**Background**
We supply robot platforms to universities and to builders of outdoor inspection and delivery machines, who add their own equipment. They want a four-wheel research rover that runs ROS, moves as a small car does, and arrives with its sensors and computer working.

**Goals**
- Carry 140 kg besides the sensors and computer.
- Reach 1.4 m/s on the level, and climb a 10 % ramp fully loaded within the motors' continuous rating.
- Turn inside a circle of 2 m radius.
- Keep all four wheels on the ground with 40 mm under any one. Clear the ground by 90 mm.
- Run 1.5 hours on paved level ground, loaded, at full speed. The battery is changed without tools.
- Stop from either side, with the computer left on. Hold on the ramp unpowered, and roll by hand after a stop.
- Give the lidar a level view all round.

**Constraints**
- At most 1,100 mm long, 850 mm wide and 800 mm high; at most 95 kg without payload.
- 24 V supply; motors rated 1,200 W together; IP22.
- Customers' payloads bolt down with M6 nuts in two 8 mm slots, 230 mm apart.
- Equipment already chosen: lidar 97.5 mm across and 100 mm high, three M4 on a 76 mm circle; depth camera 124 x 29 x 26 mm, two M4 95 mm apart; computer 204 x 129 x 68 mm.
- 200 a year. Works cost at most 12,000 euros with equipment; tooling at most 30,000 euros in all.
- The maker is a mid-sized equipment builder with its own machining, sheet metal, welding, printing and assembly. Suppliers cover castings, forgings, mouldings, extrusions, spinnings, gears, springs, rubber, coatings and electronics.

---

**1. What the wheels must carry and push**

I size at the limits: 95 + 140 = 235 kg, or 2,305 N.
- With the payload amidships each wheel carries 576 N. With it centred on the rails behind the sensor box, a rear wheel carries about 850 N.
- For kerbs and potholes I take three times these values.
- The 10 % ramp needs 229 N. Rolling at 3 % adds 69 N, so the drive must give about 300 N.

**2. Two rear motors instead of a differential**

One motor would need a differential and half shafts under the battery. Two 400 W servo gearmotors need neither, and they can turn at different speeds in a bend. A third 400 W servo steers, which uses up the 1,200 W.

- The tyres are 330 mm across. At 32:1 and 3,000 rpm they run at 94 rpm, or 1.62 m/s. A 40:1 reducer would stop at 1.3 m/s.
- Each drive gives 37 N m rated, so the pair pushes 2 × 37 / 0.165 = 448 N.
- The motors lie across the frame, end to end, with 8 mm between them.

Each reducer sits in an extruded aluminium axle tube. A sealed double-row angular-contact bearing, 35 x 55 x 20 mm, carries the hub. Its middle lies 30 mm inboard of the tyre's, so wheel load and tilt stay out of the reducer, whose keyed shaft carries only torque.

A rear shock puts 2,550 N × 172.5 mm = 440 N m into the side wall. The wall is 2 mm thick, too thin to hold an M8 thread, so an 8 mm doubler behind it is tapped.

**3. A rocking front beam instead of springs**

Springs would let the deck sink and tilt with the payload, and the sensors with it. A rigid rear axle and a front beam on one central pin keep four wheels down without them. The beam rocks 5 degrees each way onto rubber buffers: 605 × tan 5° = 53 mm between the wheels.

The beam is milled 6061-T6, 40 x 30 mm. Its weakest section is at the 18 mm pivot bore: 576 N × 302.5 mm gives 37 MPa, and a shock 111 MPa, under half of yield. The kingpin bushes see 576 × 102.5 / 20 = 2,950 N each, or 15 MPa. The 17 mm stub axle, in C45 steel, sees 64 MPa at its root from the vertical load, and 192 MPa in a shock.

**4. The steering gear rides on the beam**

With the rack on the frame, bumps would steer. The tie-rod balls lie 52 mm above the pivot, so a 5 degree rock would shift them 4.5 mm sideways. On a 70 mm lever that is 3.7 degrees of steer. Servo, rack and housing therefore rock with the beam, and a felt closes the bulkhead slot round the reducer.

- The worst load is one front wheel against a kerb with both drives at peak: 2 × 92 / 0.165 = 1,115 N, on a 102.5 mm lever, gives 114 N m.
- The 20:1 servo gives 23 N m, which the 15 mm pinion radius turns into 1,530 N at the rack. With the wheels straight that is 109 N m at the kingpins rated, and 2.5 times as much at peak. At full lock the inner wheel's lever shrinks to 55 mm, and the peak still gives it about 210 N m.
- A rack travel of 36 mm turns the inner wheel 33 degrees and the outer one 27. True rolling asks for about 25 on the outer, so the tyres scrub a little at full lock.

**5. A frame that is also the enclosure**

A frame of slotted profiles would still need closed boxes for battery and electronics. Folded 2 mm steel, welded, does both jobs. With 140 kg amidships the two walls see about 5 MPa at the hatch openings: 1,373 N × 650 mm / 4 over a section modulus of 43,000 mm³.

Separate 1.2 mm S355 panels cover the frame. An injection-moulded shell nearly a metre long would overrun the tooling limit, whereas these panels take their form from laser and press brake. Each gill panel comes off alone to reach a gasketed hatch.

**6. Payload and sensors share two rails**

The slotted rails are 760 mm long and lie over the walls' folded ledges, so their load goes down into the walls. The sensor box bolts to the same slots and can be taken off. With it on, 255 mm of rail stays free behind it; a longer payload has to overhang the rails, or the box comes off.

The box is 2 mm aluminium, folded and welded, with a screwed roof on a gasket. The lidar stands on a pedestal at 600 mm. Every antenna on the roof ends below that height.

**7. Battery, stops and cables**

The 24 V, 30 Ah pack slides on acetal runners into a blind-mating socket behind a tail door with two hand latches. All loads together draw 3 × 20 + 6.5 + 5 + 1.2 = 73 A, so the main leads are AWG6 behind an 80 A fuse.

Two stop buttons in series feed the contactor, the drivers' torque-off inputs and the power-off brakes. Either one drops all three, while the computer is fed separately. A release button feeds the brakes straight from the battery for pushing.

The steering motor's leads cross to the beam in slack loops, tied at both ends. The two looms run along the walls, and one lead from a deck socket feeds the box.

**Making, at 200 a year**
- Frame, skin, box, steering arms and hub caps: laser cut, folded where needed, then coated.
- Beam, knuckles and rack housing: milled aluminium.
- Hubs, bearing carriers, pins, axles and spacers: turned.
- Rack and pinion: cut, hardened and ground.
- Rails and axle tubes: extruded lengths. Rim halves: spun, and bolted round the tyre.
- Grilles, rail caps and camera mount: printed nylon, with no mould to pay for.
- Bought: gearmotors, drivers, bearings, bushes, ball joints, tyres, battery, switches, sensors, computer and router.

**Assembly and service**
1. Press in nuts, studs and standoffs; weld and coat the frame.
2. Dowel and bolt on the pivot bracket, and pin in the beam with its knuckles.
3. Fit steering plate, servo, rack housing and tie rods; set the toe at the rods.
4. Bolt on the axle tubes and slide in the rear drives.
5. Fit electronics and harnesses, then battery bay and door.
6. Screw on flanks, deck, nose and rails; mount the wheels.
7. Connect the deck plug, lower the box over it, bolt it down, fit its equipment and close the roof.

**Check against the brief**
- Payload 140 kg: to be tested. With its centre amidships or further aft, the beam, stub axles and walls hold by the sums above; the rear axle's mounting, the rims and side knocks are not worked out.
- Speed: met, 1.62 m/s. Ramp: met, 448 N against 300 N.
- Turning circle: met, about 1.7 m to the outer tyre's edge. At full lock with the beam rocked, the tyre passes the waist panel by an estimated 7 mm, to be tested.
- Four wheels down: met, 53 mm. Ground clearance: not shown under load. The 104 mm under the rear bearing carriers leaves 14 mm for the tyres' squash. At 0.8 bar, 850 N needs 10,600 mm² of contact, which on so round a crown may take all of it. The tyre maker's load curve must settle this, and may call for more pressure.
- Running time: to be tested. 720 Wh over about 350 W (69 N × 1.62 m/s at 70 % efficiency, plus 160 W for the box and 29 W for controller, contactor and brakes) suggests 2.1 hours.
- Battery change without tools: met.
- Stop from either side with the computer on: met by the circuit. Holding on the ramp: to be tested. Each brake needs 229 N × 0.165 m / (2 × 32) = 0.6 N m at the motor, and its rating has yet to be specified.
- Rolling by hand: possible while the key switch is on and the release button is held, but the push isn't known: 69 N loaded, plus the motors' drag through 32:1, to be worked out. With a flat battery the brakes stay on, because I left out a mechanical release. That remains open: either the brakes get a hand release, or the buyer must be asked whether he can do without.
- Lidar view: met, as long as the payload stays below 625 mm.
- Size: met, 981 x 745 x 701 mm with the key in and the wheels straight, and about 1,020 x 820 mm at full lock.
- Mass: not yet shown. The budget is 75 kg, but the pieces as drawn add up to an estimated 85 kg, only 10 kg inside the limit, to be confirmed from a full parts list and weighed.
- 24 V and 1,200 W: met. IP22: to be tested.
- Payload slots: met, 8 mm wide and 230 mm apart. Chosen equipment: met; lidar and camera sit on their own screw patterns, and the computer on two ears.
- 200 a year: the processes suit such batches, but the hours per rover still have to be set against the maker's capacity.
- Works cost and tooling: not costed. Folded panels, printed grilles and bought gearmotors serve both.

design.py (build123d, millimetres) builds the pieces and their assembly, and ends with product, the parts list, where each made piece names the folder of its shop programs. Its other words: bodies: what moves as one, the first standing still; joins: how the copies of a body hold; joints: a tree, each at 0 in the pose drawn; stops: copies that meet at the end of a range; loops: pins that close a linkage; couples: gears, screws, belts and cables; rolls: how it runs on the floor; order: each copy with the way it comes from, and how far; show: about six seconds of the product at work; along: threaded on before the wire is fixed; bends: pressed aside as the other moves; carries: the load of its use; yearly: how many are made in a year; spec: the ratings, loads, sizes and flows of such a product; drives: what moves each axis; tools: tool points with their payload; harnesses: wires and cables with their ends, holds and runs, cut to length. Part 1 of 4:

FILE: design.py
"""Four-wheel ROS research rover: a car-like base with two driven rear wheels, and a sensor box on its rails.

The nose points to -x and the robot's left side to -y; the origin lies on the floor midway between the axles.
Sheet pieces are drawn from that origin, the right-hand one of a pair first."""
import math

from build123d import *


X, Y, Z = Vector(1, 0, 0), Vector(0, 1, 0), Vector(0, 0, 1)
CUT = Mode.SUBTRACT
SIDES = {"left": -1, "right": 1}
CLEAR = {3: 3.4, 4: 4.5, 5: 5.5, 6: 6.6, 8: 9, 16: 16.4, 20: 20.5}
CLINCH = {3: (4.2, 6.3, 1.5), 4: (5.4, 7.9, 2)}  # shank, body, height
STANDOFF = {3: 4.2, 4: 7.1}
STANDOFF_L, GASKET_STOP_L, WASHER_T = 10, 4, 6
GASKET_T, GASKET_FREE = 2, 3  # sponge, squeezed by a third down to its stops
LEAD_IN = 0.5
TIGHT, STRETCHED = 0.01, 0.976  # a side, at a bearing's press seat; a tyre bead's size over its seat's
SNUG = 0.006  # a side, where both rings of a thin bearing are pressed
COUNTERSINK = {5: 11.2, 8: 17.92}  # ISO 10642

# Axles and wheels; a wheel's z runs outward from the middle of its tyre
WHEELBASE, TRACK, TYRE_D, TYRE_W = 650, 605, 330, 140
FRONT_X, REAR_X, AXLE_Z = -WHEELBASE / 2, WHEELBASE / 2, TYRE_D / 2
SHOULDER_R, TYRE_WALL = 122, 9
GROOVE_PAIRS, GROOVE_W, GROOVE_DEPTH = 17, 3.5, 2
RIM_T, RIM_BEND = 2, 3
BEAD_R = 76  # six-inch bead seat, ISO 4251
WELL_R, WELL_Z, FLANGE_R, FLANGE_Z, LIP_Z = 65, 36, 88, 54, 63
PILOT_D, WHEEL_PCD, HUB_FLANGE_D, HUB_FLANGE_T = 54, 76, 92, 14
VALVE_Z, VALVE_D, VALVE_STEM, RIM_PCD = 15, 10.5, 8, 108  # the rim hole of a TR87 valve
CAP_Z, CAP_D, CAP_T, CAP_PCD, NOSE_BORE = 37, 120, 2, 47.5, 41
TRIANGLE_R, TRIANGLE_BAR, TRIANGLE_T = 53, 4, 3
WHEEL_TURN = {FRONT_X: 36, REAR_X: 45}

# Frame
FRAME_T, PLATE_T, HEAVY_T, THICK_T, SKIN_T = 2, 5, 6, 8, 1.2
WALL_Y, LEDGE_Y, DECK_Z = 130, 104, 360
INNER_Y, WALL_TOP = WALL_Y - FRAME_T, DECK_Z - SKIN_T
NOSE_X, TAIL_X, STEER_X = -460, 463, -350
FLOOR_Z, BEAM_PLATE_Z, NOSE_FLOOR_Z, CHIN_Z, SHELF_Z = 105, 155, 241, 157, 222
RIB_X, RIB_LOW, RIB_H = -290, 141, 24
FLOOR_LINE = [(RIB_X + HEAVY_T, BEAM_PLATE_Z), (-200, BEAM_PLATE_Z), (-135, FLOOR_Z), (TAIL_X, FLOOR_Z)]
DRAIN_D, DRAIN_Y, DRAINS_X = 7, 114, [-120, 8, 34, 254, 325, 396, 450]  # at the ends of each bay, but in the middle of the one at the rear axle
BULKHEADS = [(20, 1), (268, -1), (382, 1)]  # x, and the way its flange points
BULKHEAD_SCREW, RUNNER_SCREW_Y, SHELF_Y = 12, 92, 100
SHELF_SCREWS_X = [x + way * BULKHEAD_SCREW for x, way in BULKHEADS]
DOUBLER_L = BULKHEADS[2][0] - BULKHEADS[1][0]
WINDOW_W, WINDOW_LOW, WINDOW_TOP, WINDOW_R = 184, FLOOR_Z + 32, SHELF_Z - 26, 26  # in the bulkheads
HATCH_X, HATCH_Z, HATCH_L, HATCH_H, HATCH_RIM = -55, 212, 108, 54, 18  # to the fuses and the contactor, behind the gills
HATCH_SCREWS = [(u * (HATCH_L + HATCH_RIM) / 2, v * (HATCH_H + HATCH_RIM) / 2) for u, v in ((-1, 0), (0, -1), (1, 0), (0, 1))]
NOSE_HATCH_AT = (35, 292)  # to the programming header and the receiver, behind the nose panel
TAIL_FACE = TAIL_X + FRAME_T
DOOR_X = TAIL_FACE + GASKET_T
NOSE_FACE = NOSE_X - FRAME_T

# Skin; outlines are (x, z)
DECK_Y, DECK_FRONT, DECK_REAR, SHOULDER_ANGLE = 132, -477, DOOR_X, 42
SHOULDER = [(DECK_REAR, DECK_Z), (428, 301), (183, 291), (187, 307), (76, 304), (15, 324), (-165, 333), (-268, 321), (DECK_FRONT, 344), (DECK_FRONT, DECK_Z)]
SHOULDER_WINDOW = [(-238, 351), (-335, 351), (-356, 347), (-276, 339), (-250, 345)]
SHOULDER_PLATE, SHOULDER_PLATE_T = [(432, 348), (241, 348), (195, 312), (402, 316)], 1.5
BLADE_WINDOW = [(117, 190), (101, 168), (32, 158)]
SKIRT_Y = INNER_Y + STANDOFF_L + SKIN_T
SKIRT_SCREWS, SKIRT_SLOT = [(102, 117), (-45, 117)], 5
DECK_SCREWS_X = [-443, 440]
ARCH_Z, ARCH_SCREWS = 222, [(250, 208), (430, 208)]
WAIST_SCREWS = [(50, 346), (-60, 346), (-170, 346)]
GILL_SCREWS = [(130, 250), (-118, 117), (-256, 193)]
SHOULDER_SCREWS, BLADE_SCREW, VENT_FLANGE = [(446, 351), (419, 316)], (424, 260), 24
CHEEK_SCREWS = [(-450, 251), (-337, 251)]
VENT_SCREWS = [(412, 306), (412, 245)]
PANEL_X, PANEL_Y, PANEL_TOP = -483, 138, 357.5
PANEL_SCREWS = [(-115, 231), (115, 231)]
CHIN_SCREWS = [(-92, 167), (0, 167), (92, 167)]
PAD_Y, PAD_Z, PAD_T, PAD_PITCH = 119, 190, 5, 46
LOCK_Z = 267
STOP_X, STOP_Z, STOP_PITCH, STOP_LEAD_Z = 122, 333, 64, 292
GROMMET_D = 40

# Rails: 8 mm slots for M6 slot nuts
RAIL_Y, RAIL_L, RAIL_W, RAIL_H, RAIL_X, RAIL_FLOOR, RAIL_LIP = 115, 760, 40, 15, 5, 4.5, 3
RAIL_SCREWS = [-350, -175, 0, 175, 350]
RAIL_SINK_D, RAIL_SINK = 8, 2.4  # slot nuts slide over the sunk heads
CELL_Y, CELL_W, CELL_H = 14.25, 7.5, 11
BARB_X = 14  # from the rail's end
RAIL_TOP = DECK_Z + RAIL_H
LEDGE_SCREWS_X = DECK_SCREWS_X + [RAIL_X + x for x in RAIL_SCREWS]

# Front beam and steering
PIVOT_Z, BEAM_W, BEAM_H, BEAM_ROCK = 124, 40, 30, 5
KINGPIN_Y, EYE_Z = 200, 162
KNUCKLE_LOW, KNUCKLE_TOP, WEB_IN, WEB_OUT = -26.5, 20, 25, 50  # from the kingpin at axle height
PIN_D, PIN_GRIP, PIN_PLAY = 16, KNUCKLE_TOP - KNUCKLE_LOW + THICK_T, 0.05
BUSH_D, BUSH_L, BUSH_FLANGE, END_PLAY = 18, 12, 1, 0.5
BUSH_CHAMFER = 1  # clears the radius under the flange of an ISO 3547 bush
BRACKET_X = BEAM_W / 2 + BUSH_FLANGE + END_PLAY / 2 + PLATE_T
SHIM_T = PIN_GRIP - 2 * BRACKET_X
BRACKET_SCREWS = [(x, y) for x in (-9, 9) for y in (-30, 30)]
DOWEL_D, DOWEL_L, DOWEL_Y, DOWEL_PLAY = 8, 10, 52, 0.03  # they square the axle to the frame and take its yaw
DOWEL_SLOT = 1  # the second dowel is free along the line of the two
BUFFER_Y, BUFFER_D, BUFFER_H, BUFFER_STUD = 105, 40, 10, 10
STUB_SEAT_D, STUB_D = 20, 17
FRONT_BEARINGS = (-42, -4)  # 6203, 17 x 40 x 12
ARM_SCREWS, ARM_THREAD = [(-13, 38), (13, 38)], 14
ARM_DOWEL_Y = 38  # a dowel and the kingpin carry the steering torque, and the screws hold the arm down
ARM_AHEAD, ARM_OUT = 75, 24  # splayed for the Ackermann angles
BALL_W, BALL_D, BALL_WASHER, ROD_END_L, ROD_THREAD = 14, 19.05, 2, 48, 10  # ISO 12240-4, series K
TIE_ROD_L = 40  # its outer nut stays clear of the steering arm at full lock
# The whole steering gear rides on the beam, and all four balls lie at the height of the rack's axis: bumps don't steer, and the rods don't roll the rack
SPACER_Y, SPACER_L, SPACER_PILOT, SPACER_SINK, SPACER_THREAD = 100, 9, 14, 5, 27
GEAR_X = FRONT_X - BEAM_W / 2 - SPACER_L
GEAR_SLOT, FELT_LAP, FELT_T = (80, 66), (24, 8), 5  # room for the reducer to rock in the bulkhead
RACK_X, RACK_Z, RACK_D = -384, AXLE_Z + KNUCKLE_TOP - BALL_WASHER - BALL_W / 2, 20
RACK_TRAVEL, RACK_STOP = 36, 37.5  # to full lock, and to where a rack joint meets its bush
RACK_L, RACK_GAPS, RACK_THREAD, RACK_FLAT = 208, 22, 20, 8.5
JOINT_D, JOINT_L, JOINT_BALL_D, JOINT_BALL_Z, JOINT_STUD, BALL_STUD_L = 28, 27, 18, 20, 18, 45
MODULE, PINION_TEETH, PINION_W, BACKLASH = 1.5, 20, 22, 0.12
PINION_R = MODULE * PINION_TEETH / 2
PINION_Z = RACK_Z + RACK_D / 2 - MODULE + PINION_R
PINION_JOURNAL, PINION_SEAT, PINION_BEARING_W = 25, 37, 7  # a 6805 on each side of the teeth
HOUSING_Y, HOUSING_T, HOUSING_LOW, HOUSING_TOP, HOUSING_CORNER = 42, 47, -48, 27, 6  # from the pinion's axis
HOUSING_SCREWS = [(y, z) for y in (-33, 33) for z in (-41, 18)]
YOKE_D, YOKE_L = 12, 16
RACK_BUSH_D, RACK_BUSH_L, RACK_COLLAR_L = 24, 18, RACK_L / 2 - RACK_STOP - HOUSING_Y
CUFF_D, CUFF_W, BOOT_FOLDS = 27, 8, 10
BOOT_FROM, BOOT_TO = HOUSING_Y + 2, RACK_L / 2 + JOINT_L - 3

# Servo gearmotors, z out of the reducer's face
DRIVE_GEAR = dict(d=80, length=100, pilot=60, pilot_l=3, collar=25, collar_l=6, shaft=20, tip=40, key=6, screw=6, pcd=70)
STEER_GEAR = dict(d=60, length=80, pilot=40, pilot_l=8, collar=17, collar_l=10, shaft=14, tip=31.5, key=5, screw=5, pcd=52)
DRIVE_RATIO, STEER_RATIO = 32, 20
MOTOR_SQUARE, STATOR_L, BRAKE_L, ENCODER_L = 60, 95, 35, 20
TUBE_L, TUBE_SQUARE, TUBE_BORE, TUBE_PCD = 130, 100, 84, 108
TUBE_SCREW = TUBE_PCD / 2 * math.cos(math.radians(45))
TUBE_PILOT, TUBE_PILOT_L, AXLE_FLANGE, FLANGE_SCREW = 89, 14, 118, 49
CARRIER_SPIGOT, CARRIER_T, CARRIER_L, CARRIER_SINK = 6, 16, 31, 7
REAR_JOURNAL, REAR_SEAT, REAR_BEARING_W, REAR_BEARING_Z = 35, 55, 20, 8.5  # two rows in angular contact
SHAFT_CLIP, BORE_CLIP = (33, 1.6, 1.5), (58, 2.15, 2)  # DIN 471 and DIN 472: groove, its width, the clip's thickness
GEAR_FACE_Y = WALL_Y + TUBE_L - CARRIER_SPIGOT
GEAR_FACE_Z = GEAR_FACE_Y - TRACK / 2

# Battery, door and tail fittings, which are (y, z)
BATTERY_X, BATTERY_L, BATTERY_W, BATTERY_H, HANDLE_L = 25, 400, 171, 110, 34
LID_SCREW_Z, LID_PITCH = BATTERY_H - 8, (91, 54)
RUNNER_FLOOR, RUNNER_H, STRIP_PITCH = 4, 14, 140
DOCK_FLOAT, DOOR_PAD_H = 1.5, 9
SHELF_TOP, SHELF_FRONT, SHELF_REAR = SHELF_Z + FRAME_T, 3, 460
BATTERY_Z = SHELF_TOP + RUNNER_FLOOR
DOCK_Z, DOCK_PITCH = 272, 76
DOOR_Y, DOOR_LOW, DOOR_TOP, DOORWAY_Y, DOORWAY_TOP = 112, 220, 348, 102, 340
DOORWAY_LOW, DOOR_SEAL = BATTERY_Z - 2, 6
DOOR_FRAME_SCREWS = [(y, z) for y in (-120, 120) for z in (201, 270, 348)] + [(0, 352.5)]
HINGE_Y, HINGE_Z, HINGE_HOLE, HINGE_PITCH, DOOR_SWING = 80, DOOR_LOW - 5, 16, 24, 120
LATCH_Y, LATCH_Z, LATCH_PITCH, LATCH_PIVOT = 76, 300, 38, (22, -8)
SWITCH_AT = (-30, 139)
FITTINGS = {"Voltmeter": (-75, 162), "Release button": (-34, 170), "Buzzer": (0, 170), "Tail socket": (34, 170), "Charging socket": (27, 139)}
TAIL_PANEL_TOP, TAIL_PANEL_LAP = 193, 8
TAIL_PANEL_SCREWS = [(y, z) for y in (-120, 120) for z in (114, 128, 180)] + [(0, FLOOR_Z + TAIL_PANEL_LAP)]
DECK_SOCKET_AT, RADIO_AT, RADIO_TIES_X = (-398, 25), (280, -25), [140, -5, -150, -295]

# Electrics in the base; boards are (middle, size, screw pitch)
BOARD_T = 1.6
AMPS = {"driver": 20, "phase": 21, "box": 6.5, "tail": 5, "computer": 6.3, "charger": 10,
        "controller": 1.2, "coil": 0.2, "brake": 0.3, "signal": 0.05, "converter": 5.5, "lidar": 0.5, "router": 0.3, "fan": 0.06}
POWER_BOARD = ((-62, -28, FLOOR_Z + STANDOFF_L), (120, 140), (110, 130))
CONTROL_BOARD = ((-410, -32, NOSE_FLOOR_Z + STANDOFF_L), (80, 120), (70, 110))
DRIVERS_AT, DRIVER_PITCH = [(135, -82, 0), (135, 82, 0), (135, 0, 180)], 132
CONTACTOR_AT, CONTACTOR_PITCH = (-19, 80), 62
RECEIVER_AT, RECEIVER_PITCH = (-412, 80), 56
TIES = [(-290, 296), (-150, 282), (66, 262), (208, 262), (350, 262), (50, 315)]
EDGE_CLIPS, TRAY_TIE = [-60, -36, -12, 12, 36, 60], (-340, -56)
MOTOR_TIE_X, FLOOR_TIE, RISER_TIE = -206, (222, 20), (-135, 190)

# Box: sizes of the inside of its shell
BOX_T, BOX_FRONT, BOX_REAR, BOX_Y = 2, -425, 128, 198
BOX_FLOOR, BOX_WAIST, BOX_TOP, BOX_CHAMFER = RAIL_TOP + BOX_T, 472, 526, 24
BOX_FLOOR_REAR, BOX_TOP_FRONT, BOX_TOP_Y, BOX_LEDGE = 63, -326, 163, 28
BOX_SCREWS = [(x, y) for x in (-226, 50) for y in (-RAIL_Y, RAIL_Y)]
ROOF_T = 3
ROOF_Z = BOX_TOP + BOX_T + GASKET_T + ROOF_T
ROOF_SCREWS_X, ROOF_SCREW_Y = [-308, -168, -28, 112], 148
ROOF_SCREWS = [(x, y) for x in ROOF_SCREWS_X for y in (-ROOF_SCREW_Y, ROOF_SCREW_Y)] + [(ROOF_SCREWS_X[0], 0), (ROOF_SCREWS_X[-1], 0)]
GRILLE_X, GRILLE_Z, GRILLE_L, GRILLE_H, GRILLE_PITCH, GRILLE_T = -141, 432, 178, 41, 196, 4
FANS_X, FAN_PITCH, FAN_TIE = (-43, 43), 32, (-260, 458)
LIDAR_X, LIDAR_Z, LIDAR_D, LIDAR_PCD, LIDAR_LEAD_X = -219, 600, 97.5, 76, -190
PEDESTAL_X, PEDESTAL_L, PEDESTAL_T = -217, 110, 3
PEDESTAL_SCREWS = [(x, y) for x in (-35, 35) for y in (-79, 79)]
HELIX_AT, WHIP_AT, PUCK_AT = (-262, 112), (-253, -112), (-98, 0)
CAMERA_Z, CAMERA_PITCH, MOUNT_T = 423, 95, 12
MOUNT_SCREWS = [(y, 21) for y in (-44, 0, 44)]
CAMERA_LEAD_AT = (-392, -40)
TRAY_FRONT, TRAY_REAR, TRAY_Y, TRAY_T = -355, 39, 132, 3
TRAY_Z = RAIL_TOP + STANDOFF_L + TRAY_T
TRAY_SCREWS = [(x, y) for x in (-285, -118) for y in (-55, 55)] + [(31, 0)]
BOX_BOARD = ((-318, 0, TRAY_Z - TRAY_T + STANDOFF_L), (70, 80), (60, 70))
# Units on the tray: middle, turn, (length, width, height); each has an ear at both ends of its width
UNITS = {
    "Computer": ((-42, 0), 180, (129, 204, 68)),
    "Router": ((-295, 96), 90, (70, 90, 30)),
    "Lidar interface": ((-245, -28), 0, (44, 56, 26)),
    "Converter": ((-300, -102), 90, (54, 60, 30)),
    "Satellite receiver": ((-176, 108), 90, (44, 44, 18)),
    "Inertial unit": ((-225, 47), 0, (32, 32, 15)),
    "CAN adapter": ((-178, -112), 90, (34, 50, 18)),
}
EAR = 7

# Sockets of bought units, in each unit's own frame: plug, middle of the mouth, way out, row of pins
PLUGS = {"XT60": (15.5, 8.2, 8), "XT30": (10.2, 5.2, 6), "MR60": (19, 8, 8), "Micro-Fit 2x1": (6.9, 3.9, 6),
         "Micro-Fit 2x3": (9.9, 6.9, 6), "Micro-Fit 2x5": (15.9, 6.9, 6), "Mini-Fit 2x2": (9.6, 9.6, 9), "JST XH 2": (7.3, 5.7, 5), "JST XH 3": (9.8, 5.7, 5), "USB-A": (16, 8, 12), "USB-C": (12, 6.5, 6.5), "RJ45": (13.5, 13, 13),
         "SMA": (8, 8, 4)}
PORTS = {
    "Driver": {"supply": ("XT60", (-48, 16, 35), Z, Y), "can": ("JST XH 3", (-48, -16, 35), Z, Y), "motor": ("MR60", (48, 0, 35), Z, Y),
               "encoder": ("Micro-Fit 2x5", (48, 24, 35), Z, Y)},
    "stator": {"motor": ("MR60", (40, 0, -STATOR_L + 18), X, Z)},
    "brake": {"brake": ("Micro-Fit 2x1", (38, 0, -BRAKE_L / 2), X, Z)},
    "encoder": {"encoder": ("Micro-Fit 2x5", (35, 0, -ENCODER_L / 2), X, Z)},
    "Battery dock": {"charge": ("XT30", (-16, 0, -10), -Z, X)},
    "Contactor": {"coil": ("Micro-Fit 2x1", (17, 0, 49), Z, Y)},
    "Receiver": {"bus": ("JST XH 3", (0, -6, 18), Z, X), "antenna": ("SMA", (14, 6, 18), Z, X)},
    "Stop guard": {"loop": ("Micro-Fit 2x1", (0, 0, -30), -Z, X)},
    "Voltmeter": {"supply": ("JST XH 2", (0, 0, -20), -Z, X)},
    "Buzzer": {"supply": ("JST XH 3", (0, 0, -20), -Z, X)},
    "Release button": {"contact": ("Micro-Fit 2x1", (0, 0, -20), -Z, X)},
    "socket": {"back": ("Mini-Fit 2x2", (0, 0, -14), -Z, X)},
    "Charging socket": {"back": ("XT30", (0, 0, -14), -Z, X)},
    "Camera": {"usb": ("USB-C", (-40, -14.5, 12), -Y, X)},
    "Computer": {"supply": ("Mini-Fit 2x2", (66, 85, 44), X, Y), "lan1": ("RJ45", (66, 45, 44), X, Y), "lan2": ("RJ45", (66, -55, 44), X, Y),
                 "usb1": ("USB-A", (66, 65, 18), X, Y), "usb2": ("USB-A", (66, 8, 44), X, Y), "usb3": ("USB-A", (66, -25, 18), X, Y), "usb4": ("USB-A", (66, -62, 18), X, Y)},
    "Router": {"supply": ("Micro-Fit 2x1", (-24, 30, 33), Z, X), "lan": ("RJ45", (-20, -30, 33), Z, X), "cell": ("SMA", (24, -30, 33), Z, X), "wifi": ("SMA", (0, 10, 33), Z, X)},
    "Lidar interface": {"supply": ("Micro-Fit 2x1", (-12, 16, 29), Z, Y), "head": ("Micro-Fit 2x3", (-6, -12, 29), Z, Y), "lan": ("RJ45", (24, 0, 14), X, Y)},
    "Converter": {"in": ("XT30", (12, 15, 33), Z, X), "out": ("Mini-Fit 2x2", (12, -18, 33), Z, X)},
    "Satellite receiver": {"usb": ("USB-C", (-8, 10, 21), Z, X), "antenna": ("SMA", (10, -10, 21), Z, X)},
    "Inertial unit": {"usb": ("USB-C", (18, 0, 8), X, Y)},
    "CAN adapter": {"usb": ("USB-C", (0, 14, 21), Z, X), "can": ("JST XH 3", (0, -14, 21), Z, X)},
}


# Features

def pad(plane, corners, amount, mode=Mode.ADD, radius=0):
    """Extrudes a polygon drawn on plane, its corners rounded by radius."""
    with BuildSketch(plane) as sketch:
        Polygon(*corners, align=None)
        if radius:
            fillet(sketch.vertices(), radius)
    extrude(sketch.sketch, amount, dir=plane.z_dir, mode=mode)


def block(xs, ys, zs, mode=Mode.ADD, radius=0, along=Z):
    """A box between two values of x, y and z; its edges along one axis are rounded by radius."""
    plane, us, vs, ws = (Plane.YZ, ys, zs, xs) if along == X else (Plane.ZX, zs, xs, ys) if along == Y else (Plane.XY, xs, ys, zs)
    pad(plane.offset(ws[0]), [(us[0], vs[0]), (us[1], vs[0]), (us[1], vs[1]), (us[0], vs[1])], ws[1] - ws[0], mode, radius)


def span(size, middle=0):
    return middle - size / 2, middle + size / 2


def bosses(d, points, along, length, mode=Mode.ADD):
    add([Solid.make_cylinder(d / 2, length, Plane(origin=point, z_dir=along)) for point in points], mode=mode)


def holes(d, points, along, depth):
    bosses(d, points, along, depth, CUT)


def pierce(d, points, along):
    """Holes through the sheet that the points lie on."""
    holes(d, [Vector(point) - along * HEAVY_T for point in points], along, 2 * HEAVY_T)


def window(plane, corners, radius=1.5):
    """A cut-out through the sheet that lies on plane."""
    pad(plane.offset(-PLATE_T), [tuple(plane.to_local_coords(Vector(c)))[:2] for c in corners], 2 * PLATE_T, CUT, radius)


def slots(plane, width, lines):
    """Round-ended slots through the sheet that lies on plane, each between two points."""
    with BuildSketch(plane) as sketch:
        for line in lines:
            a, b = (plane.to_local_coords(Vector(point)) for point in line)
            SlotCenterPoint(((a.X + b.X) / 2, (a.Y + b.Y) / 2), (b.X, b.Y), width)
    extrude(sketch.sketch, PLATE_T, both=True, mode=CUT)


def turned(profile, mode=Mode.ADD):
    """Revolves a profile of (radius, z) about z."""
    with BuildSketch(Plane.XZ) as sketch:
        Polygon(*profile, align=None)
    revolve(sketch.sketch, Axis.Z, mode=mode)


def ring(bore, d, z0, z1, mode=Mode.ADD):
    turned([(bore / 2, z0), (d / 2, z0), (d / 2, z1), (bore / 2, z1)], mode)


def hexagon(flats, z0, z1, mode=Mode.ADD):
    pad(Plane.XY.offset(z0), [p[:2] for p in circle(flats / math.cos(math.pi / 6), 6)], z1 - z0, mode)


def circle(pcd, count, z=0, start=0):
    """The points of a bolt circle."""
    angles = [math.radians(start + 360 * k / count) for k in range(count)]
    return [(pcd / 2 * math.cos(a), pcd / 2 * math.sin(a), z) for a in angles]


def square(half, z=0):
    return [(x, y, z) for x in (-half, half) for y in (-half, half)]


def facet(a, b, c):
    """The plane through three points, facing +y."""
    normal = (Vector(b) - Vector(a)).cross(Vector(c) - Vector(a))
    return Plane(origin=a, z_dir=normal if normal.Y > 0 else -normal)


def on(plane, x=None, z=None, y=None):
    """The point of plane that has the two coordinates given."""
    free = X if x is None else Y if y is None else Z
    point = Vector(x or 0, y or 0, z or 0)
    return point + free * ((plane.origin - point).dot(plane.z_dir) / free.dot(plane.z_dir))


def crease(a, b, y):
    """The point at y on the line where two planes meet."""
    line = a.z_dir.cross(b.z_dir)
    across = line.cross(a.z_dir)
    point = a.origin + across * ((b.origin - a.origin).dot(b.z_dir) / across.dot(b.z_dir))
    return point + line * ((y - point.Y) / line.Y)


def fold(t, metal, *flats, radii={}):
    """Folded sheet, t thick. Each flat is its corners on one face of the sheet, and the metal lies toward `metal` of the first.
    Where two flats share an edge there is a bend, with a relief at each end; its inner radius is t, or radii[number of the later flat]."""
    flats = [[Vector(corner) for corner in flat] for flat in flats]
    rim = lambda flat: list(zip(flat, flat[1:] + flat[:1]))
    normal = lambda flat: sum((a.cross(b) for a, b in rim(flat)), Vector()).normalized()
    if normal(flats[0]).dot(metal) < 0:
        flats[0].reverse()
    for k, flat in enumerate(flats):
        if any(edge in rim(earlier) for edge in rim(flat) for earlier in flats[:k]):
            flat.reverse()
    faces, bends = [Face(Wire.make_polygon(flat)) for flat in flats], []
    for i, k, a, b in [(i, k, a, b) for k in range(len(flats)) for i in range(k) for a, b in rim(flats[i]) if (b, a) in rim(flats[k])]:
        up, line = normal(flats[i]), (b - a).normalized()
        angle = up.get_angle(normal(flats[k]))
        outer = line.cross(normal(flats[k])).dot(up) > 0
        radius = radii.get(k, t) + t * outer
        setback, short = radius * math.tan(math.radians(angle / 2)), [0, 0]
        for n, sense in ((i, 1), (k, -1)):
            inward, cut = normal(flats[n]).cross(line) * sense, []
            for end, (corner, way) in enumerate(((a, -1), (b, 1))):
                side = (flats[n][(flats[n].index(corner) + way * sense) % len(flats[n])] - corner).normalized()
                beyond, rise = side.dot(line * way), side.dot(inward)
                if rise > 0.2 or beyond < 0:
                    short[end] = max(short[end], -setback * beyond / rise)
                    reach = corner + line * way * (max(0, setback * beyond / rise) + 0.5)
                    cut += [reach - inward * t, reach + inward * setback][::-way]
                else:
                    reach = corner + line * way * 1.5 * t
                    cut += [reach - inward * t, reach + inward * (setback + t), corner + inward * (setback + t), corner + inward * setback][::-way]
            faces[n] = (faces[n] - Face(Wire.make_polygon(cut))).faces().sort_by(SortBy.AREA)[-1]
        p, q = (point + up.cross(line) * setback for point in (a + line * short[0], b - line * short[1]))
        axis = Axis(p + up * radius, -line) if outer else Axis(p - up * radius, line)
        bends.append(Solid.revolve(Face(Wire.make_polygon([p, q, q + up * t, p + up * t])), angle, axis))
    add([Solid.extrude(face, normal(flat) * t) for face, flat in zip(faces, flats)] + bends)


def both(half):
    """An outline that is symmetric about y = 0, from its right half."""
    return [Vector(p) for p in half] + [Vector(x, -y, z) for x, y, z in reversed(half)]


def other_hand(part):
    with BuildPart() as piece:
        mirror(part, Plane.XZ)
    return piece.part


def sockets(unit):
    """The sockets of a bought unit: a shroud round the room for each plug, and its contacts."""
    for plug, at, out, row in PORTS[unit].values():
        w, h, depth = PLUGS[plug]
        for more, deep, mode in ((1.5, depth + 2, Mode.ADD), (0.3, depth + 0.3, CUT)):
            u, v = w / 2 + more, h / 2 + more
            pad(Plane(origin=at, x_dir=row, z_dir=-out), [(-u, -v), (u, -v), (u, v), (-u, v)], deep, mode)
        pad(Plane(origin=at, x_dir=row, z_dir=-out).offset(0.5), [(-w / 4, -0.5), (w / 4, -0.5), (w / 4, 0.5), (-w / 4, 0.5)], depth)


def board_screws(board, z=None):
    (x, y, under), _, (along, across) = board
    return [(u, v, under + BOARD_T if z is None else z) for u in span(along, x) for v in span(across, y)]


def ears(at, pitch, z):
    return [(x, at[1], z) for x in span(pitch, at[0])]


def unit_place(name):
    (x, y), turn, _ = UNITS[name]
    return Location((x, y, TRAY_Z), (0, 0, turn))


def unit_screws(name):
    return [(unit_place(name) * Pos(0, y, 2)).position for y in span(UNITS[name][2][1] + 2 * EAR)]


SHOULDER_PLANE = Plane(origin=(0, DECK_Y, DECK_Z), x_dir=X, z_dir=Z.rotate(Axis.X, -SHOULDER_ANGLE))
STOP_AT = on(SHOULDER_PLANE, STOP_X, STOP_Z)
BLADE_EDGE = [on(SHOULDER_PLANE, *p) - Y - Z * 1.5 for p in SHOULDER[1:3]]
BLADE_PLANE = facet(*BLADE_EDGE, (161, SKIRT_Y, 159))
# The beam plate's ends rise by the beam's rock, so that the beam meets a buffer with its whole face
ROCK = math.radians(BEAM_ROCK)
KNEE_Y = ((BEAM_PLATE_Z - PIVOT_Z) * math.cos(ROCK) - BEAM_H / 2 - BUFFER_H) / math.sin(ROCK)
WING_RISE = (INNER_Y - KNEE_Y) * math.tan(ROCK)
BUFFER_SEATS = [(Vector(0, side * BUFFER_Y, (BUFFER_Y - KNEE_Y) * math.tan(ROCK)), -Z.rotate(Axis.X, side * BEAM_ROCK)) for side in SIDES.values()]
AXLE_SCREWS = [(REAR_X + u, AXLE_Z + v) for u, v, _ in square(FLANGE_SCREW)]
WALL_NUTS = WAIST_SCREWS + GILL_SCREWS + CHEEK_SCREWS + VENT_SCREWS + ARCH_SCREWS
HATCH_STOPS = [(HATCH_X + u, HATCH_Z + v) for u, v in HATCH_SCREWS]
PAD_SCREWS = [(y, z) for y in span(2 * PAD_Y) for z in span(PAD_PITCH, PAD_Z)]
NOSE_NUTS = [(NOSE_X, y, z) for y, z in PANEL_SCREWS + CHIN_SCREWS + PAD_SCREWS]
HINGE_SCREWS_Y = [y for middle in span(2 * HINGE_Y) for y in span(HINGE_PITCH, middle)]
NOSE_STOPS = [(NOSE_X, NOSE_HATCH_AT[0] + u, NOSE_HATCH_AT[1] + v) for u, v in HATCH_SCREWS]
FRAME_HOLES = DOOR_FRAME_SCREWS + [(y, HINGE_Z - HINGE_HOLE) for y in HINGE_SCREWS_Y]
TAIL_NUTS, TAIL_STOPS = ([(TAIL_X, *at) for at in points] for points in (FRAME_HOLES, TAIL_PANEL_SCREWS))
DOORWAY, PANEL_OPENING = (DOORWAY_LOW, DOORWAY_TOP), (FLOOR_Z + 2 * TAIL_PANEL_LAP, TAIL_PANEL_TOP - TAIL_PANEL_LAP)
DOOR_NUTS = [(0, y, HINGE_Z + HINGE_HOLE) for y in HINGE_SCREWS_Y]
FLOOR_STUDS = [p for at in DRIVERS_AT for p in ears(at, DRIVER_PITCH, FLOOR_Z)] + ears(CONTACTOR_AT, CONTACTOR_PITCH, FLOOR_Z)
NOSE_STUDS = ears(RECEIVER_AT, RECEIVER_PITCH, NOSE_FLOOR_Z)
RIM_SCREWS = circle(RIM_PCD, 6, 0, 30)


def on_wall(points, y=WALL_Y):
    return [(x, y, z) for x, z in points]


# Frame: one weldment

def make_side_wall_right():
    with BuildPart() as wall:
        outline = [(NOSE_X, WALL_TOP), (NOSE_X, CHIN_Z), (-445, CHIN_Z), (-445, 219), (-419, NOSE_FLOOR_Z), (STEER_X, NOSE_FLOOR_Z),
                   (STEER_X, BEAM_PLATE_Z + WING_RISE), (RIB_X - 6, BEAM_PLATE_Z + WING_RISE), (RIB_X, BEAM_PLATE_Z), *FLOOR_LINE[1:], (TAIL_X, WALL_TOP)]
        fold(FRAME_T, -Y, on_wall(outline), [(x, y, WALL_TOP) for x, y in ((NOSE_X, WALL_Y), (TAIL_X, WALL_Y), (TAIL_X, LEDGE_Y), (NOSE_X, LEDGE_Y))])
        pierce(CLINCH[4][0], [(x, RAIL_Y, WALL_TOP) for x in LEDGE_SCREWS_X], Z)
        pierce(TUBE_PILOT + 0.5, on_wall([(REAR_X, AXLE_Z)]), Y)
        pierce(CLEAR[8], on_wall(AXLE_SCREWS), Y)
        pierce(GROMMET_D, on_wall([(STOP_X, STOP_LEAD_Z)]), Y)
        pierce(STANDOFF[4], on_wall(SKIRT_SCREWS + HATCH_STOPS), Y)
        pierce(CLINCH[4][0], on_wall(WALL_NUTS), Y)
        block(span(HATCH_L, HATCH_X), (INNER_Y, WALL_Y), span(HATCH_H, HATCH_Z), CUT, 8, Y)
    return wall.part


def make_side_wall_left():
    return other_hand(make_side_wall_right())


def make_floor():
    with BuildPart() as floor:
        flats = [both([(a[0], INNER_Y, a[1]), (b[0], INNER_Y, b[1])]) for a, b in zip(FLOOR_LINE, FLOOR_LINE[1:])]
        fold(FRAME_T, Z, *flats)
        pierce(STANDOFF[3], board_screws(POWER_BOARD, FLOOR_Z), Z)
        pierce(4, FLOOR_STUDS, Z)
        pierce(DRAIN_D, [(x, y, FLOOR_Z) for x in DRAINS_X for y in span(2 * DRAIN_Y)], Z)
    return floor.part


def make_nose_floor():
    with BuildPart() as floor:
        block((NOSE_X, STEER_X), span(2 * INNER_Y), (NOSE_FLOOR_Z, NOSE_FLOOR_Z + FRAME_T))
        pierce(STANDOFF[3], board_screws(CONTROL_BOARD, NOSE_FLOOR_Z), Z)
        pierce(4, NOSE_STUDS, Z)
    return floor.part


def make_nose_plate():
    with BuildPart() as plate:
        block((NOSE_FACE, NOSE_X), span(2 * WALL_Y), (CHIN_Z, WALL_TOP), radius=1, along=X)
        block((NOSE_FACE, NOSE_X), span(HATCH_L, NOSE_HATCH_AT[0]), span(HATCH_H, NOSE_HATCH_AT[1]), CUT, 8, X)
        pierce(12, [(NOSE_X, y, PINION_Z + z) for y, z, *_ in HOUSING_SCREWS + circle(STEER_GEAR["pcd"], 4, 0, 45)], X)  # for the screwdriver, below the tub
        pierce(CLINCH[4][0], NOSE_NUTS, X)
        pierce(STANDOFF[4], NOSE_STOPS, X)
    return plate.part


def tail_opening(xs, zs, rim=0, mode=CUT):
    block(xs, span(2 * (DOORWAY_Y + rim)), (zs[0] - rim, zs[1] + rim), mode, 3, X)


def make_tail_plate():
    with BuildPart() as plate:
        block((TAIL_X, TAIL_FACE), span(2 * WALL_Y), (FLOOR_Z, WALL_TOP), radius=1, along=X)
        for zs in (DOORWAY, PANEL_OPENING):
            tail_opening((TAIL_X, TAIL_FACE), zs)
        pierce(CLINCH[4][0], TAIL_NUTS, X)
        pierce(STANDOFF[4], TAIL_STOPS, X)
    return plate.part


def tail_panel_outline(t, hole):
    block((0, t), span(2 * WALL_Y), (FLOOR_Z, TAIL_PANEL_TOP), radius=3, along=X)
    pierce(hole, [(0, *at) for at in TAIL_PANEL_SCREWS], X)


def make_tail_panel():
    with BuildPart() as panel:
        tail_panel_outline(FRAME_T, CLEAR[4])
        pierce(CLEAR[20], [(0, *at) for at in (SWITCH_AT, *FITTINGS.values())], X)
    return panel.part


def make_tail_gasket():
    with BuildPart() as gasket:
        tail_panel_outline(GASKET_FREE, STANDOFF[4] + 0.2)
        tail_opening((0, GASKET_FREE), PANEL_OPENING)
    return gasket.part


def make_steering_bulkhead():
    """Drawn from its lower edge, z toward the tail."""
    half = [(KNEE_Y, 0), (INNER_Y, WING_RISE), (INNER_Y, NOSE_FLOOR_Z + 8 - BEAM_PLATE_Z)]
    with BuildPart() as plate:
        with BuildSketch():
            Polygon(*half, *[(-u, v) for u, v in reversed(half)], align=None)
            with Locations((0, PINION_Z - BEAM_PLATE_Z)):
                SlotOverall(*GEAR_SLOT, mode=CUT)
        extrude(amount=FRAME_T)
    return plate.part


def make_beam_plate():
    front, rear = STEER_X + FRAME_T - FRONT_X, RIB_X - FRONT_X
    section = [(-INNER_Y, WING_RISE), (-KNEE_Y, 0), (KNEE_Y, 0), (INNER_Y, WING_RISE)]
    with BuildPart() as plate:
        fold(HEAVY_T, Z, *[[(front, *a), (rear, *a), (rear, *b), (front, *b)] for a, b in zip(section, section[1:])], radii={1: 8, 2: 8})
        pierce(6, [(x, y, 0) for x, y in BRACKET_SCREWS], Z)
        pierce(DOWEL_D, [(0, y, 0) for y in span(2 * DOWEL_Y)], Z)
        for at, down in BUFFER_SEATS:
            pierce(BUFFER_STUD, [at - down], down)
    return plate.part


def make_beam_rib():
    with BuildPart() as rib:
        block((0, HEAVY_T), span(2 * INNER_Y), (0, RIB_H))
    return rib.part


def make_bulkhead():
    height = SHELF_Z - FLOOR_Z - FRAME_T
    with BuildPart() as bulkhead:
        fold(FRAME_T, X, both([(0, INNER_Y, 0), (0, INNER_Y, height - 9), (0, SHELF_Y, height - 5), (0, SHELF_Y, height)]), both([(0, SHELF_Y, height), (20, SHELF_Y, height)]))
        block((0, FRAME_T), span(WINDOW_W), [height + z - SHELF_Z for z in (WINDOW_LOW, WINDOW_TOP)], CUT, WINDOW_R, X)
        pierce(CLINCH[4][0], [(BULKHEAD_SCREW, y, height) for y in span(2 * RUNNER_SCREW_Y)], Z)
    return bulkhead.part


def make_axle_doubler():
    with BuildPart() as doubler:
        block(span(DOUBLER_L), span(DOUBLER_L), (0, THICK_T), radius=3)
        holes(TUBE_PILOT + 0.3, [(0, 0, 0)], Z, THICK_T)
        holes(8, square(FLANGE_SCREW), Z, THICK_T)
    return doubler.part


def hatch_outline(t, hole):
    block(span(HATCH_L + 2 * HATCH_RIM), span(HATCH_H + 2 * HATCH_RIM), (0, t), radius=HATCH_RIM + 8)
    pierce(hole, [(u, v, 0) for u, v in HATCH_SCREWS], Z)


def make_hatch():
    with BuildPart() as hatch:
        hatch_outline(SKIN_T, CLEAR[4])
    return hatch.part


def make_hatch_gasket():
    with BuildPart() as gasket:
        hatch_outline(GASKET_FREE, STANDOFF[4] + 0.2)
        block(span(HATCH_L), span(HATCH_H), (0, GASKET_FREE), CUT, 8)
    return gasket.part


# Battery bay

def make_battery_shelf():
    with BuildPart() as shelf:
        fold(FRAME_T, Z, both([(SHELF_FRONT, 50, SHELF_Z), (SHELF_FRONT + 15, 50, SHELF_Z), (SHELF_FRONT + 15, SHELF_Y, SHELF_Z), (SHELF_REAR, SHELF_Y, SHELF_Z)]),
             both([(SHELF_FRONT, 50, SHELF_Z), (SHELF_FRONT, 50, DOCK_Z + 24)]))
        block(span(8, SHELF_FRONT), span(60), span(22, DOCK_Z), CUT, 2, X)
        for xs in ((60, 230), (280, 370)):
            block(xs, span(110), (SHELF_Z, SHELF_TOP), CUT, 15)
        pierce(CLEAR[4], [(SHELF_FRONT, y, DOCK_Z) for y in span(DOCK_PITCH)], X)
        pierce(CLEAR[4], [(x, y, SHELF_Z) for x in SHELF_SCREWS_X for y in span(2 * RUNNER_SCREW_Y)], Z)
    return shelf.part


RUNNER_X, RUNNER_Y, RUNNER_WALL = (BATTERY_X - 14, SHELF_REAR), (-22, 12), BATTERY_W / 2 + 0.5 - RUNNER_SCREW_Y
FLARE_X, RAMP_X, RAMP_TIP = 404, 448, 1.5
RELIEF_D, RELIEF_AT = 10, (BATTERY_X + 2, RUNNER_WALL - 2, 0)
RUNNER_GUIDE = [(BATTERY_X, RUNNER_Y[0]), (BATTERY_X, RUNNER_WALL), (FLARE_X, RUNNER_WALL), (RAMP_X, DOORWAY_Y + 0.5 - RUNNER_SCREW_Y), (RAMP_X, RUNNER_Y[1])]


def make_runner_right():
    """Its mouth flares out past the doorway and its floor ramps down under the sill; its closed front end is the battery's stop."""
    with BuildPart() as runner:
        block(RUNNER_X, RUNNER_Y, (0, RUNNER_H))
        pad(Plane.XY.offset(RUNNER_FLOOR), RUNNER_GUIDE + [(RUNNER_X[1], y) for y in reversed(RUNNER_Y)], RUNNER_H, CUT)
        holes(RELIEF_D, [RELIEF_AT], Z, RUNNER_H)
        pad(Plane.XZ.offset(-RUNNER_Y[1]), [(RAMP_X, RUNNER_FLOOR), (RUNNER_X[1], RAMP_TIP), (RUNNER_X[1], RUNNER_FLOOR)], RUNNER_Y[1] - RUNNER_Y[0], CUT)
        holes(CLEAR[4], [(x, 0, 0) for x in SHELF_SCREWS_X], Z, RUNNER_H)
    return runner.part


def make_runner_left():
    return other_hand(make_runner_right())


def make_door():
    with BuildPart() as door:
        block((0, FRAME_T), span(2 * DOOR_Y), (DOOR_LOW, DOOR_TOP), radius=5, along=X)
        for y in span(2 * LATCH_Y):
            block((0, FRAME_T), span(26.5, y), span(70.5, LATCH_Z), CUT, 2, X)
            pierce(CLEAR[4], [(0, v, LATCH_Z) for v in span(LATCH_PITCH, y)], X)
        pierce(CLINCH[4][0], DOOR_NUTS, X)
    return door.part


def make_door_frame():
    """It rings the door's gasket, and the door shuts on it."""
    with BuildPart() as frame:
        block((0, GASKET_T), span(2 * WALL_Y), (TAIL_PANEL_TOP + 0.5, WALL_TOP - 0.3), radius=1, along=X)
        tail_opening((0, GASKET_T), DOORWAY, DOOR_SEAL + 0.3)
        pierce(CLEAR[4], [(0, *at) for at in FRAME_HOLES], X)
    return frame.part


def make_door_gasket():
    with BuildPart() as gasket:
        tail_opening((0, GASKET_FREE), DOORWAY, DOOR_SEAL, Mode.ADD)
        tail_opening((0, GASKET_FREE), DOORWAY, 0.5)
    return gasket.part


# Skin

def make_deck():
    """The deck with both shoulders."""
    deck = both([(DECK_REAR, DECK_Y, DECK_Z), (DECK_FRONT, DECK_Y, DECK_Z), (DECK_FRONT, 68, DECK_Z), (DECK_FRONT + 8, 56, DECK_Z)])
    planes = [Plane(origin=(0, side * DECK_Y, DECK_Z), x_dir=X, z_dir=Z.rotate(Axis.X, -side * SHOULDER_ANGLE)) for side in (-1, 1)]
    with BuildPart() as shell:
        fold(SKIN_T, -Z, deck, *[[on(plane, *p) for p in SHOULDER] for plane in planes])
        for plane in planes:
            window(plane, [on(plane, *p) for p in SHOULDER_WINDOW], 0.8)
            pierce(CLEAR[4], [on(plane, *p) for p in SHOULDER_SCREWS], plane.z_dir)
            pierce(22.5, [on(plane, STOP_X, STOP_Z)], plane.z_dir)  # IEC 60947-5-1 button hole
            pierce(CLINCH[4][0], [on(plane, x, STOP_Z) for x in span(STOP_PITCH, STOP_X)], plane.z_dir)
        pierce(CLEAR[4], [(x, y, DECK_Z) for x in LEDGE_SCREWS_X for y in span(2 * RAIL_Y)], Z)
        pierce(CLEAR[20], [(*DECK_SOCKET_AT, DECK_Z)], Z)
        pierce(CLEAR[16], [(*RADIO_AT, DECK_Z)], Z)
    return shell.part


def make_shoulder_plate():
    """Drawn in the plane of the right shoulder; turned over, it is the left-hand one."""
    with BuildPart() as plate:
        pad(Plane.XY.offset(-SHOULDER_PLATE_T / 2), [tuple(SHOULDER_PLANE.to_local_coords(on(SHOULDER_PLANE, *p)))[:2] for p in SHOULDER_PLATE], SHOULDER_PLATE_T, radius=2)
    return plate.part


def skirt_slots(screws, y):
    """Along the flank's lower edge, the screws sit in short slots."""
    slots(Plane.ZX.offset(y), CLEAR[4], [[(u, y, z) for u in span(SKIRT_SLOT, x)] for x, z in screws])


def make_blade_right():
    """Runs on from the shoulder's lower edge down to the skirt; two tabs in the wheel arch lie on the wall."""
    (tip, elbow), face, tab_y = BLADE_EDGE, BLADE_PLANE, WALL_Y + SKIN_T
    tabs, notch_y = ((235, 264), (395, 450)), WALL_Y + THICK_T + 1
    heel, toe, arch = on(face, 161, y=SKIRT_Y), on(face, -57, y=SKIRT_Y), [on(face, x, ARCH_Z) for x in (450, 235)]
    with BuildPart() as blade:
        fold(SKIN_T, -Y, [tip, *arch, heel, toe, on(face, -57, 138), on(face, 142, 236), elbow],
             [heel, (161, SKIRT_Y, 120), (150, SKIRT_Y, 109), (-100, SKIRT_Y, 109), toe],
             arch + [(x, y, ARCH_Z) for xs, y in ((tabs[0], tab_y), ((tabs[0][1], tabs[1][0]), notch_y), (tabs[1], tab_y)) for x in xs],
             *[on_wall([(a, ARCH_Z), (b, ARCH_Z), (b, ARCH_Z - 22), (a, ARCH_Z - 22)], tab_y) for a, b in tabs])
        window(face, [on(face, *p) for p in BLADE_WINDOW], 0.8)
        skirt_slots(SKIRT_SCREWS, SKIRT_Y)
        pierce(CLEAR[4], on_wall(ARCH_SCREWS), Y)
        pierce(CLEAR[4], [on(face, *BLADE_SCREW)], face.z_dir)
    return blade.part


def make_blade_left():
    return other_hand(make_blade_right())


def make_waist_panel_right():
    """A facet that leans in under a lip; a long slot runs through the crease between them."""
    rear, front, tab_y = Vector(76, 193, 301), Vector(-202, 166, 325), WALL_Y + SKIN_T
    face, lip = facet(rear, front, (-182, 152, 242)), facet(rear, front, (76, tab_y, 322))
    slot = [rear + (front - rear) * share for share in (0.3, 0.84)]
    root = [on(lip, x, y=tab_y) for x in (rear.X, front.X)]
    with BuildPart() as panel:
        fold(SKIN_T, -Y,
             [rear, slot[0], on(face, -36, 299), on(face, -132, 306), slot[1], front, *[on(face, *p) for p in ((-206, 319), (-320, 319), (-299, 286), (-214, 240), (-40, 270), (76, 294))]],
             [rear, slot[0], on(lip, 4, y=176), on(lip, -150, y=166), slot[1], front, root[1], root[0]],
             [root[0], root[1], (front.X, tab_y, 354), (rear.X, tab_y, 354)])
        pierce(CLEAR[4], on_wall(WAIST_SCREWS), Y)
    return panel.part


def make_waist_panel_left():
    return other_hand(make_waist_panel_right())


def make_gill_panel_right():
    top, low, tab_y = Vector(-40, 170, 268), Vector(34, 155, 187), WALL_Y + SKIN_T
    face, back = facet(top, low, (-182, 148, 242)), facet(top, low, (112, tab_y, 262))
    nose = [on(face, z=z, y=tab_y) for z in (216, 196)]
    tail = [on(back, z=z, y=tab_y) for z in (262, 228)]
    chin = [on(face, -2, 167), on(face, -167, 188)]
    under = facet(*chin, (-118, tab_y, 132))
    sill = [on(under, x, y=tab_y) for x in (-167, -96)]
    gills = [[(-60, 252), (-72, 250), (-29, 184), (0, 178)], [(-99, 244), (-110, 242), (-83, 192), (-63, 187)],
             [(-131, 238), (-140, 236), (-124, 197), (-113, 194)], [(-160, 232), (-168, 231), (-159, 202), (-151, 200)]]
    with BuildPart() as panel:
        fold(SKIN_T, -Y, [top, low, *chin, nose[1], nose[0], on(face, -214, 238)], [top, low, tail[1], tail[0]],
             [*tail, (140, tab_y, 238), (140, tab_y, 262)], [*nose, (-233, tab_y, 174), (-286, tab_y, 194)],
             [*chin, *sill, on(under, -60, 140)], [*sill, (-107, tab_y, 107), (-134, tab_y, 107), (-162, tab_y, 128)])
        for gill in gills:
            window(face, [on(face, *p) for p in gill])
        skirt_slots(GILL_SCREWS[1:2], tab_y)
        pierce(CLEAR[4], on_wall(GILL_SCREWS[::2]), Y)
    return panel.part


def make_gill_panel_left():
    return other_hand(make_gill_panel_right())


def make_cheek_right():
    front, rear, knee, tab_y = PANEL_X + 3, -292, 262, WALL_Y + SKIN_T
    face = facet((front, tab_y, knee), (rear, tab_y, knee), (front, 145, 342))
    with BuildPart() as cheek:
        fold(SKIN_T, -Y, [on(face, *p) for p in ((front, knee), (rear, knee), (rear, 324), (front, 342), (front, 322), (front + 14, 304), (front, 284))],
             on_wall([(front, knee), (rear, knee), (rear - 10, 242), (-419, 242), (-444, 220), (NOSE_X, 220), (NOSE_X, 242), (front, 253)], tab_y))
        slots(face, 4, [(on(face, x - 6, z), on(face, x + 6, z)) for x, z in ((-421, 323), (-458, 323), (-443, 306), (-458, 289))])
        pierce(CLEAR[4], on_wall(CHEEK_SCREWS), Y)
    return cheek.part


def make_cheek_left():
    return other_hand(make_cheek_right())


VENT_NUTS = [(on(plane, *at) - plane.z_dir * 2 * SKIN_T, plane.z_dir) for plane, at in [(SHOULDER_PLANE, p) for p in SHOULDER_SCREWS] + [(BLADE_PLANE, BLADE_SCREW)]]


def make_tail_vent_right():
    """One flange carries the shoulder's overhang, the other the blade's."""
    top, low = (TAIL_X + 1, WALL_Y, 316), (TAIL_X + 1, WALL_Y, 226)
    face, blade = facet(top, low, (427, 193, 301)), BLADE_PLANE.offset(-SKIN_T)
    upper, lower = [crease(face, SHOULDER_PLANE.offset(-SKIN_T), y) for y in (136, 190)], [crease(face, blade, y) for y in (190, 166)]
    with BuildPart() as vent:
        fold(SKIN_T, -X, [top, *[on(face, z=z, y=WALL_Y + 1.5) for z in (318, 355)], *upper, *lower, on(face, z=226, y=143), low], [top, low, (402, WALL_Y, low[2]), (402, WALL_Y, top[2])],
             upper + [p - X * VENT_FLANGE for p in reversed(upper)], lower + [on(blade, p.X - VENT_FLANGE, p.Z) for p in reversed(lower)])
        slots(face, 3, [(on(face, z=z, y=142), on(face, z=z, y=y)) for z, y in ((336, 146), (328, 155), (320, 164), (312, 173), (304, 182), (296, 182), (288, 177), (280, 172), (272, 167), (264, 161), (256, 156), (248, 151))])
        pierce(CLEAR[4], on_wall(VENT_SCREWS), Y)
        for at, out in VENT_NUTS:
            holes(CLINCH[4][0], [at - out], out, 3)
    return vent.part


def make_tail_vent_left():
    return other_hand(make_tail_vent_right())

def make_nose_panel():
    seat_x, knee = NOSE_FACE - SKIN_T, 251
    face = [(106, PANEL_TOP), (106, 341), (122, 341), (122, 347), (PANEL_Y, 343), (PANEL_Y, 322), (PANEL_Y - 12, 317), (PANEL_Y - 12, 290), (PANEL_Y, 284), (PANEL_Y, 258), (INNER_Y, 258), (INNER_Y, knee)]
    with BuildPart() as panel:
        fold(SKIN_T, X, both([(PANEL_X, y, z) for y, z in face]), both([(PANEL_X, 106, PANEL_TOP), (NOSE_FACE - 0.4, 106, PANEL_TOP)]),
             both([(PANEL_X, INNER_Y, knee), (seat_x, INNER_Y, 240)]), both([(seat_x, INNER_Y, 240), (seat_x, INNER_Y, 224)]), radii={1: 5})
        slots(Plane.YZ.offset(PANEL_X), 6, [((PANEL_X, s * 27, 301 + k * 11), (PANEL_X, s * 80, 301 + k * 33)) for s in (-1, 1) for k in (-1, 1)])
        slots(Plane.XY.offset(PANEL_TOP), 3, [((-471, s * 5, PANEL_TOP), (-471, s * 42, PANEL_TOP)) for s in (-1, 1)])
        pierce(CLEAR[4], [(seat_x, y, z) for y, z in PANEL_SCREWS], X)
        pierce(CLEAR[20], [(PANEL_X, 0, LOCK_Z)], X)
    return panel.part


def make_chin_plate():
    seat_x, tongue_x, root, knee = NOSE_FACE - SKIN_T, PANEL_X - SKIN_T, 219, 249
    with BuildPart() as chin:
        fold(SKIN_T, X, both([(seat_x, 102, CHIN_Z), (seat_x, 102, root), (seat_x, 54, root)]), both([(seat_x, 54, root), (tongue_x, 33, knee)]), both([(tongue_x, 33, knee), (tongue_x, 19, 284)]))
        pierce(CLEAR[4], [(seat_x, y, z) for y, z in CHIN_SCREWS], X)
        pierce(CLEAR[20], [(tongue_x, 0, LOCK_Z)], X)
    return chin.part


def make_corner_pad():
    with BuildPart() as bumper:
        block(span(62), span(32), (0, PAD_T), radius=3)
        pierce(CLEAR[4], ears((0, 0), PAD_PITCH, 0), Z)
    return bumper.part


RAIL_HALF = [(RAIL_W / 2, 0), (RAIL_W / 2, RAIL_H - 1), (RAIL_W / 2 - 1, RAIL_H), (4.1, RAIL_H), (4.1, RAIL_H - RAIL_LIP), (8.5, RAIL_H - RAIL_LIP), (8.5, RAIL_FLOOR)]
RAIL_SECTION = RAIL_HALF + [(-y, z) for y, z in reversed(RAIL_HALF)]
RAIL_CELLS = [[(y + u * CELL_W / 2, (RAIL_H + v * CELL_H) / 2) for u, v in ((-1, -1), (1, -1), (1, 1), (-1, 1))] for y in span(2 * CELL_Y)]
CELL_FLOOR = (RAIL_H - CELL_H) / 2
BARB_HOLES = [(x, y, 0) for x in span(RAIL_L - 2 * BARB_X) for y in span(2 * CELL_Y)]


def make_rail():
    with BuildPart() as rail:
        pad(Plane.YZ.offset(-RAIL_L / 2), RAIL_SECTION, RAIL_L)
        for cell in RAIL_CELLS:
            pad(Plane.YZ.offset(-RAIL_L / 2), cell, RAIL_L, CUT)
        holes(CLEAR[4], [(x, 0, 0) for x in RAIL_SCREWS], Z, RAIL_FLOOR)
        holes(RAIL_SINK_D, [(x, 0, RAIL_FLOOR) for x in RAIL_SCREWS], -Z, RAIL_SINK)
        holes(CLEAR[4], BARB_HOLES, Z, CELL_FLOOR)
    return rail.part


def make_rail_cap():
    """Under each peg, a springy arm has a pip that drops into a hole in the rail; a pull takes the cap off, to let slot nuts in."""
    low, length = CELL_FLOOR + 0.2, BARB_X + 4
    with BuildPart() as cap:
        pad(Plane.XZ.offset(-RAIL_W / 2), [(0, 0), (16, 0), (16, 2), (7, RAIL_H), (0, RAIL_H)], RAIL_W)
        for y in span(2 * CELL_Y):
            block((-length, 0), span(CELL_W - 0.5, y), (low, RAIL_H - low))
        chamfer(cap.edges().group_by(Axis.X)[0], 0.8)
        block((-length, 0), span(RAIL_W), (low + 1.6, low + 3.2), CUT)
        with Locations(*[(-BARB_X, y, low - 0.5) for y in span(2 * CELL_Y)]):
            Cone(1.4, 2.2, 1)
    return cap.part


# Front axle

def make_pivot_bracket(slotted=True):
    """Drawn about the pivot. One dowel has a hole and the other a slot, which the bent blank lacks."""
    x, top = BRACKET_X, BEAM_PLATE_Z - PIVOT_Z
    with BuildPart() as bracket:
        fold(PLATE_T, -Z, both([(u, v, top) for u, v in ((-x, 42), (-15, 42), (-12, DOWEL_Y + 11), (12, DOWEL_Y + 11), (15, 42), (x, 42))]),
             *[both([(s * x, 42, top), (s * x, 42, top - 12), (s * x, 9, -16)]) for s in (-1, 1)])
        holes(PIN_D, [(-x, 0, 0)], X, 2 * x)
        pierce(CLEAR[6], [(u, v, top) for u, v in BRACKET_SCREWS], Z)
        pierce(DOWEL_D + DOWEL_PLAY, [(0, -DOWEL_Y, top)], Z)
        if slotted:
            slots(Plane.XY.offset(top), DOWEL_D + DOWEL_PLAY, [[(0, y, top) for y in span(DOWEL_SLOT, DOWEL_Y)]])
    return bracket.part


BEAM_RISE = EYE_Z - PIVOT_Z
BEAM_UNDER = [(140, -BEAM_H / 2), (178, BEAM_RISE - BEAM_H / 2)]
BEAM_OVER = [(134, BEAM_H / 2), (172, BEAM_RISE + BEAM_H / 2)]
BEAM_END, BEAM_BLEND = KINGPIN_Y + BEAM_W / 2, 12
BEAM_HALF = [*BEAM_UNDER, (BEAM_END, BEAM_UNDER[1][1]), (BEAM_END, BEAM_OVER[1][1]), *reversed(BEAM_OVER)]


def make_front_beam():
    """Drawn about the pivot."""
    with BuildPart() as beam:
        with BuildSketch(Plane.YZ) as side:
            Polygon(*BEAM_HALF, *[(-y, z) for y, z in reversed(BEAM_HALF)], align=None)
            fillet(side.vertices().filter_by(lambda v: abs(v.X) < KINGPIN_Y), BEAM_BLEND)
        extrude(amount=BEAM_W / 2, both=True)
        with BuildSketch():
            SlotCenterToCenter(2 * KINGPIN_Y, BEAM_W, rotation=90)
        extrude(amount=2 * BEAM_RISE, both=True, mode=Mode.INTERSECT)
        holes(BUSH_D, [(-BEAM_W / 2, 0, 0)], X, BEAM_W)
        holes(BUSH_D, [(0, y, BEAM_UNDER[1][1]) for y in span(2 * KINGPIN_Y)], Z, BEAM_H)
        chamfer(beam.edges().filter_by(GeomType.CIRCLE).filter_by(lambda edge: math.isclose(edge.radius, BUSH_D / 2)), BUSH_CHAMFER)
        for d, depth in ((SPACER_PILOT, SPACER_SINK), (10, SPACER_THREAD)):
            holes(d, [(-BEAM_W / 2, y, 0) for y in span(2 * SPACER_Y)], X, depth)
    return beam.part


YOKE = span(BEAM_H + 2 * BUSH_FLANGE + END_PLAY, EYE_Z - AXLE_Z)


def make_knuckle():
    """A yoke about the kingpin; y runs out along the stub axle."""
    with BuildPart() as knuckle:
        block(span(BEAM_W), (0, WEB_OUT), (KNUCKLE_LOW, KNUCKLE_TOP))
        bosses(BEAM_W, [(0, 0, KNUCKLE_LOW)], Z, KNUCKLE_TOP - KNUCKLE_LOW)
        block(span(BEAM_W), (-BEAM_W, WEB_IN), YOKE, CUT)
        holes(PIN_D, [(0, 0, KNUCKLE_LOW)], Z, PIN_GRIP)
        holes(STUB_SEAT_D, [(0, WEB_IN, 0)], Y, WEB_OUT)
        holes(6, [(x, y, KNUCKLE_TOP) for x, y in ARM_SCREWS], -Z, ARM_THREAD)
        holes(DOWEL_D - 2 * TIGHT, [(0, ARM_DOWEL_Y, KNUCKLE_TOP)], -Z, DOWEL_L / 2)
    return knuckle.part
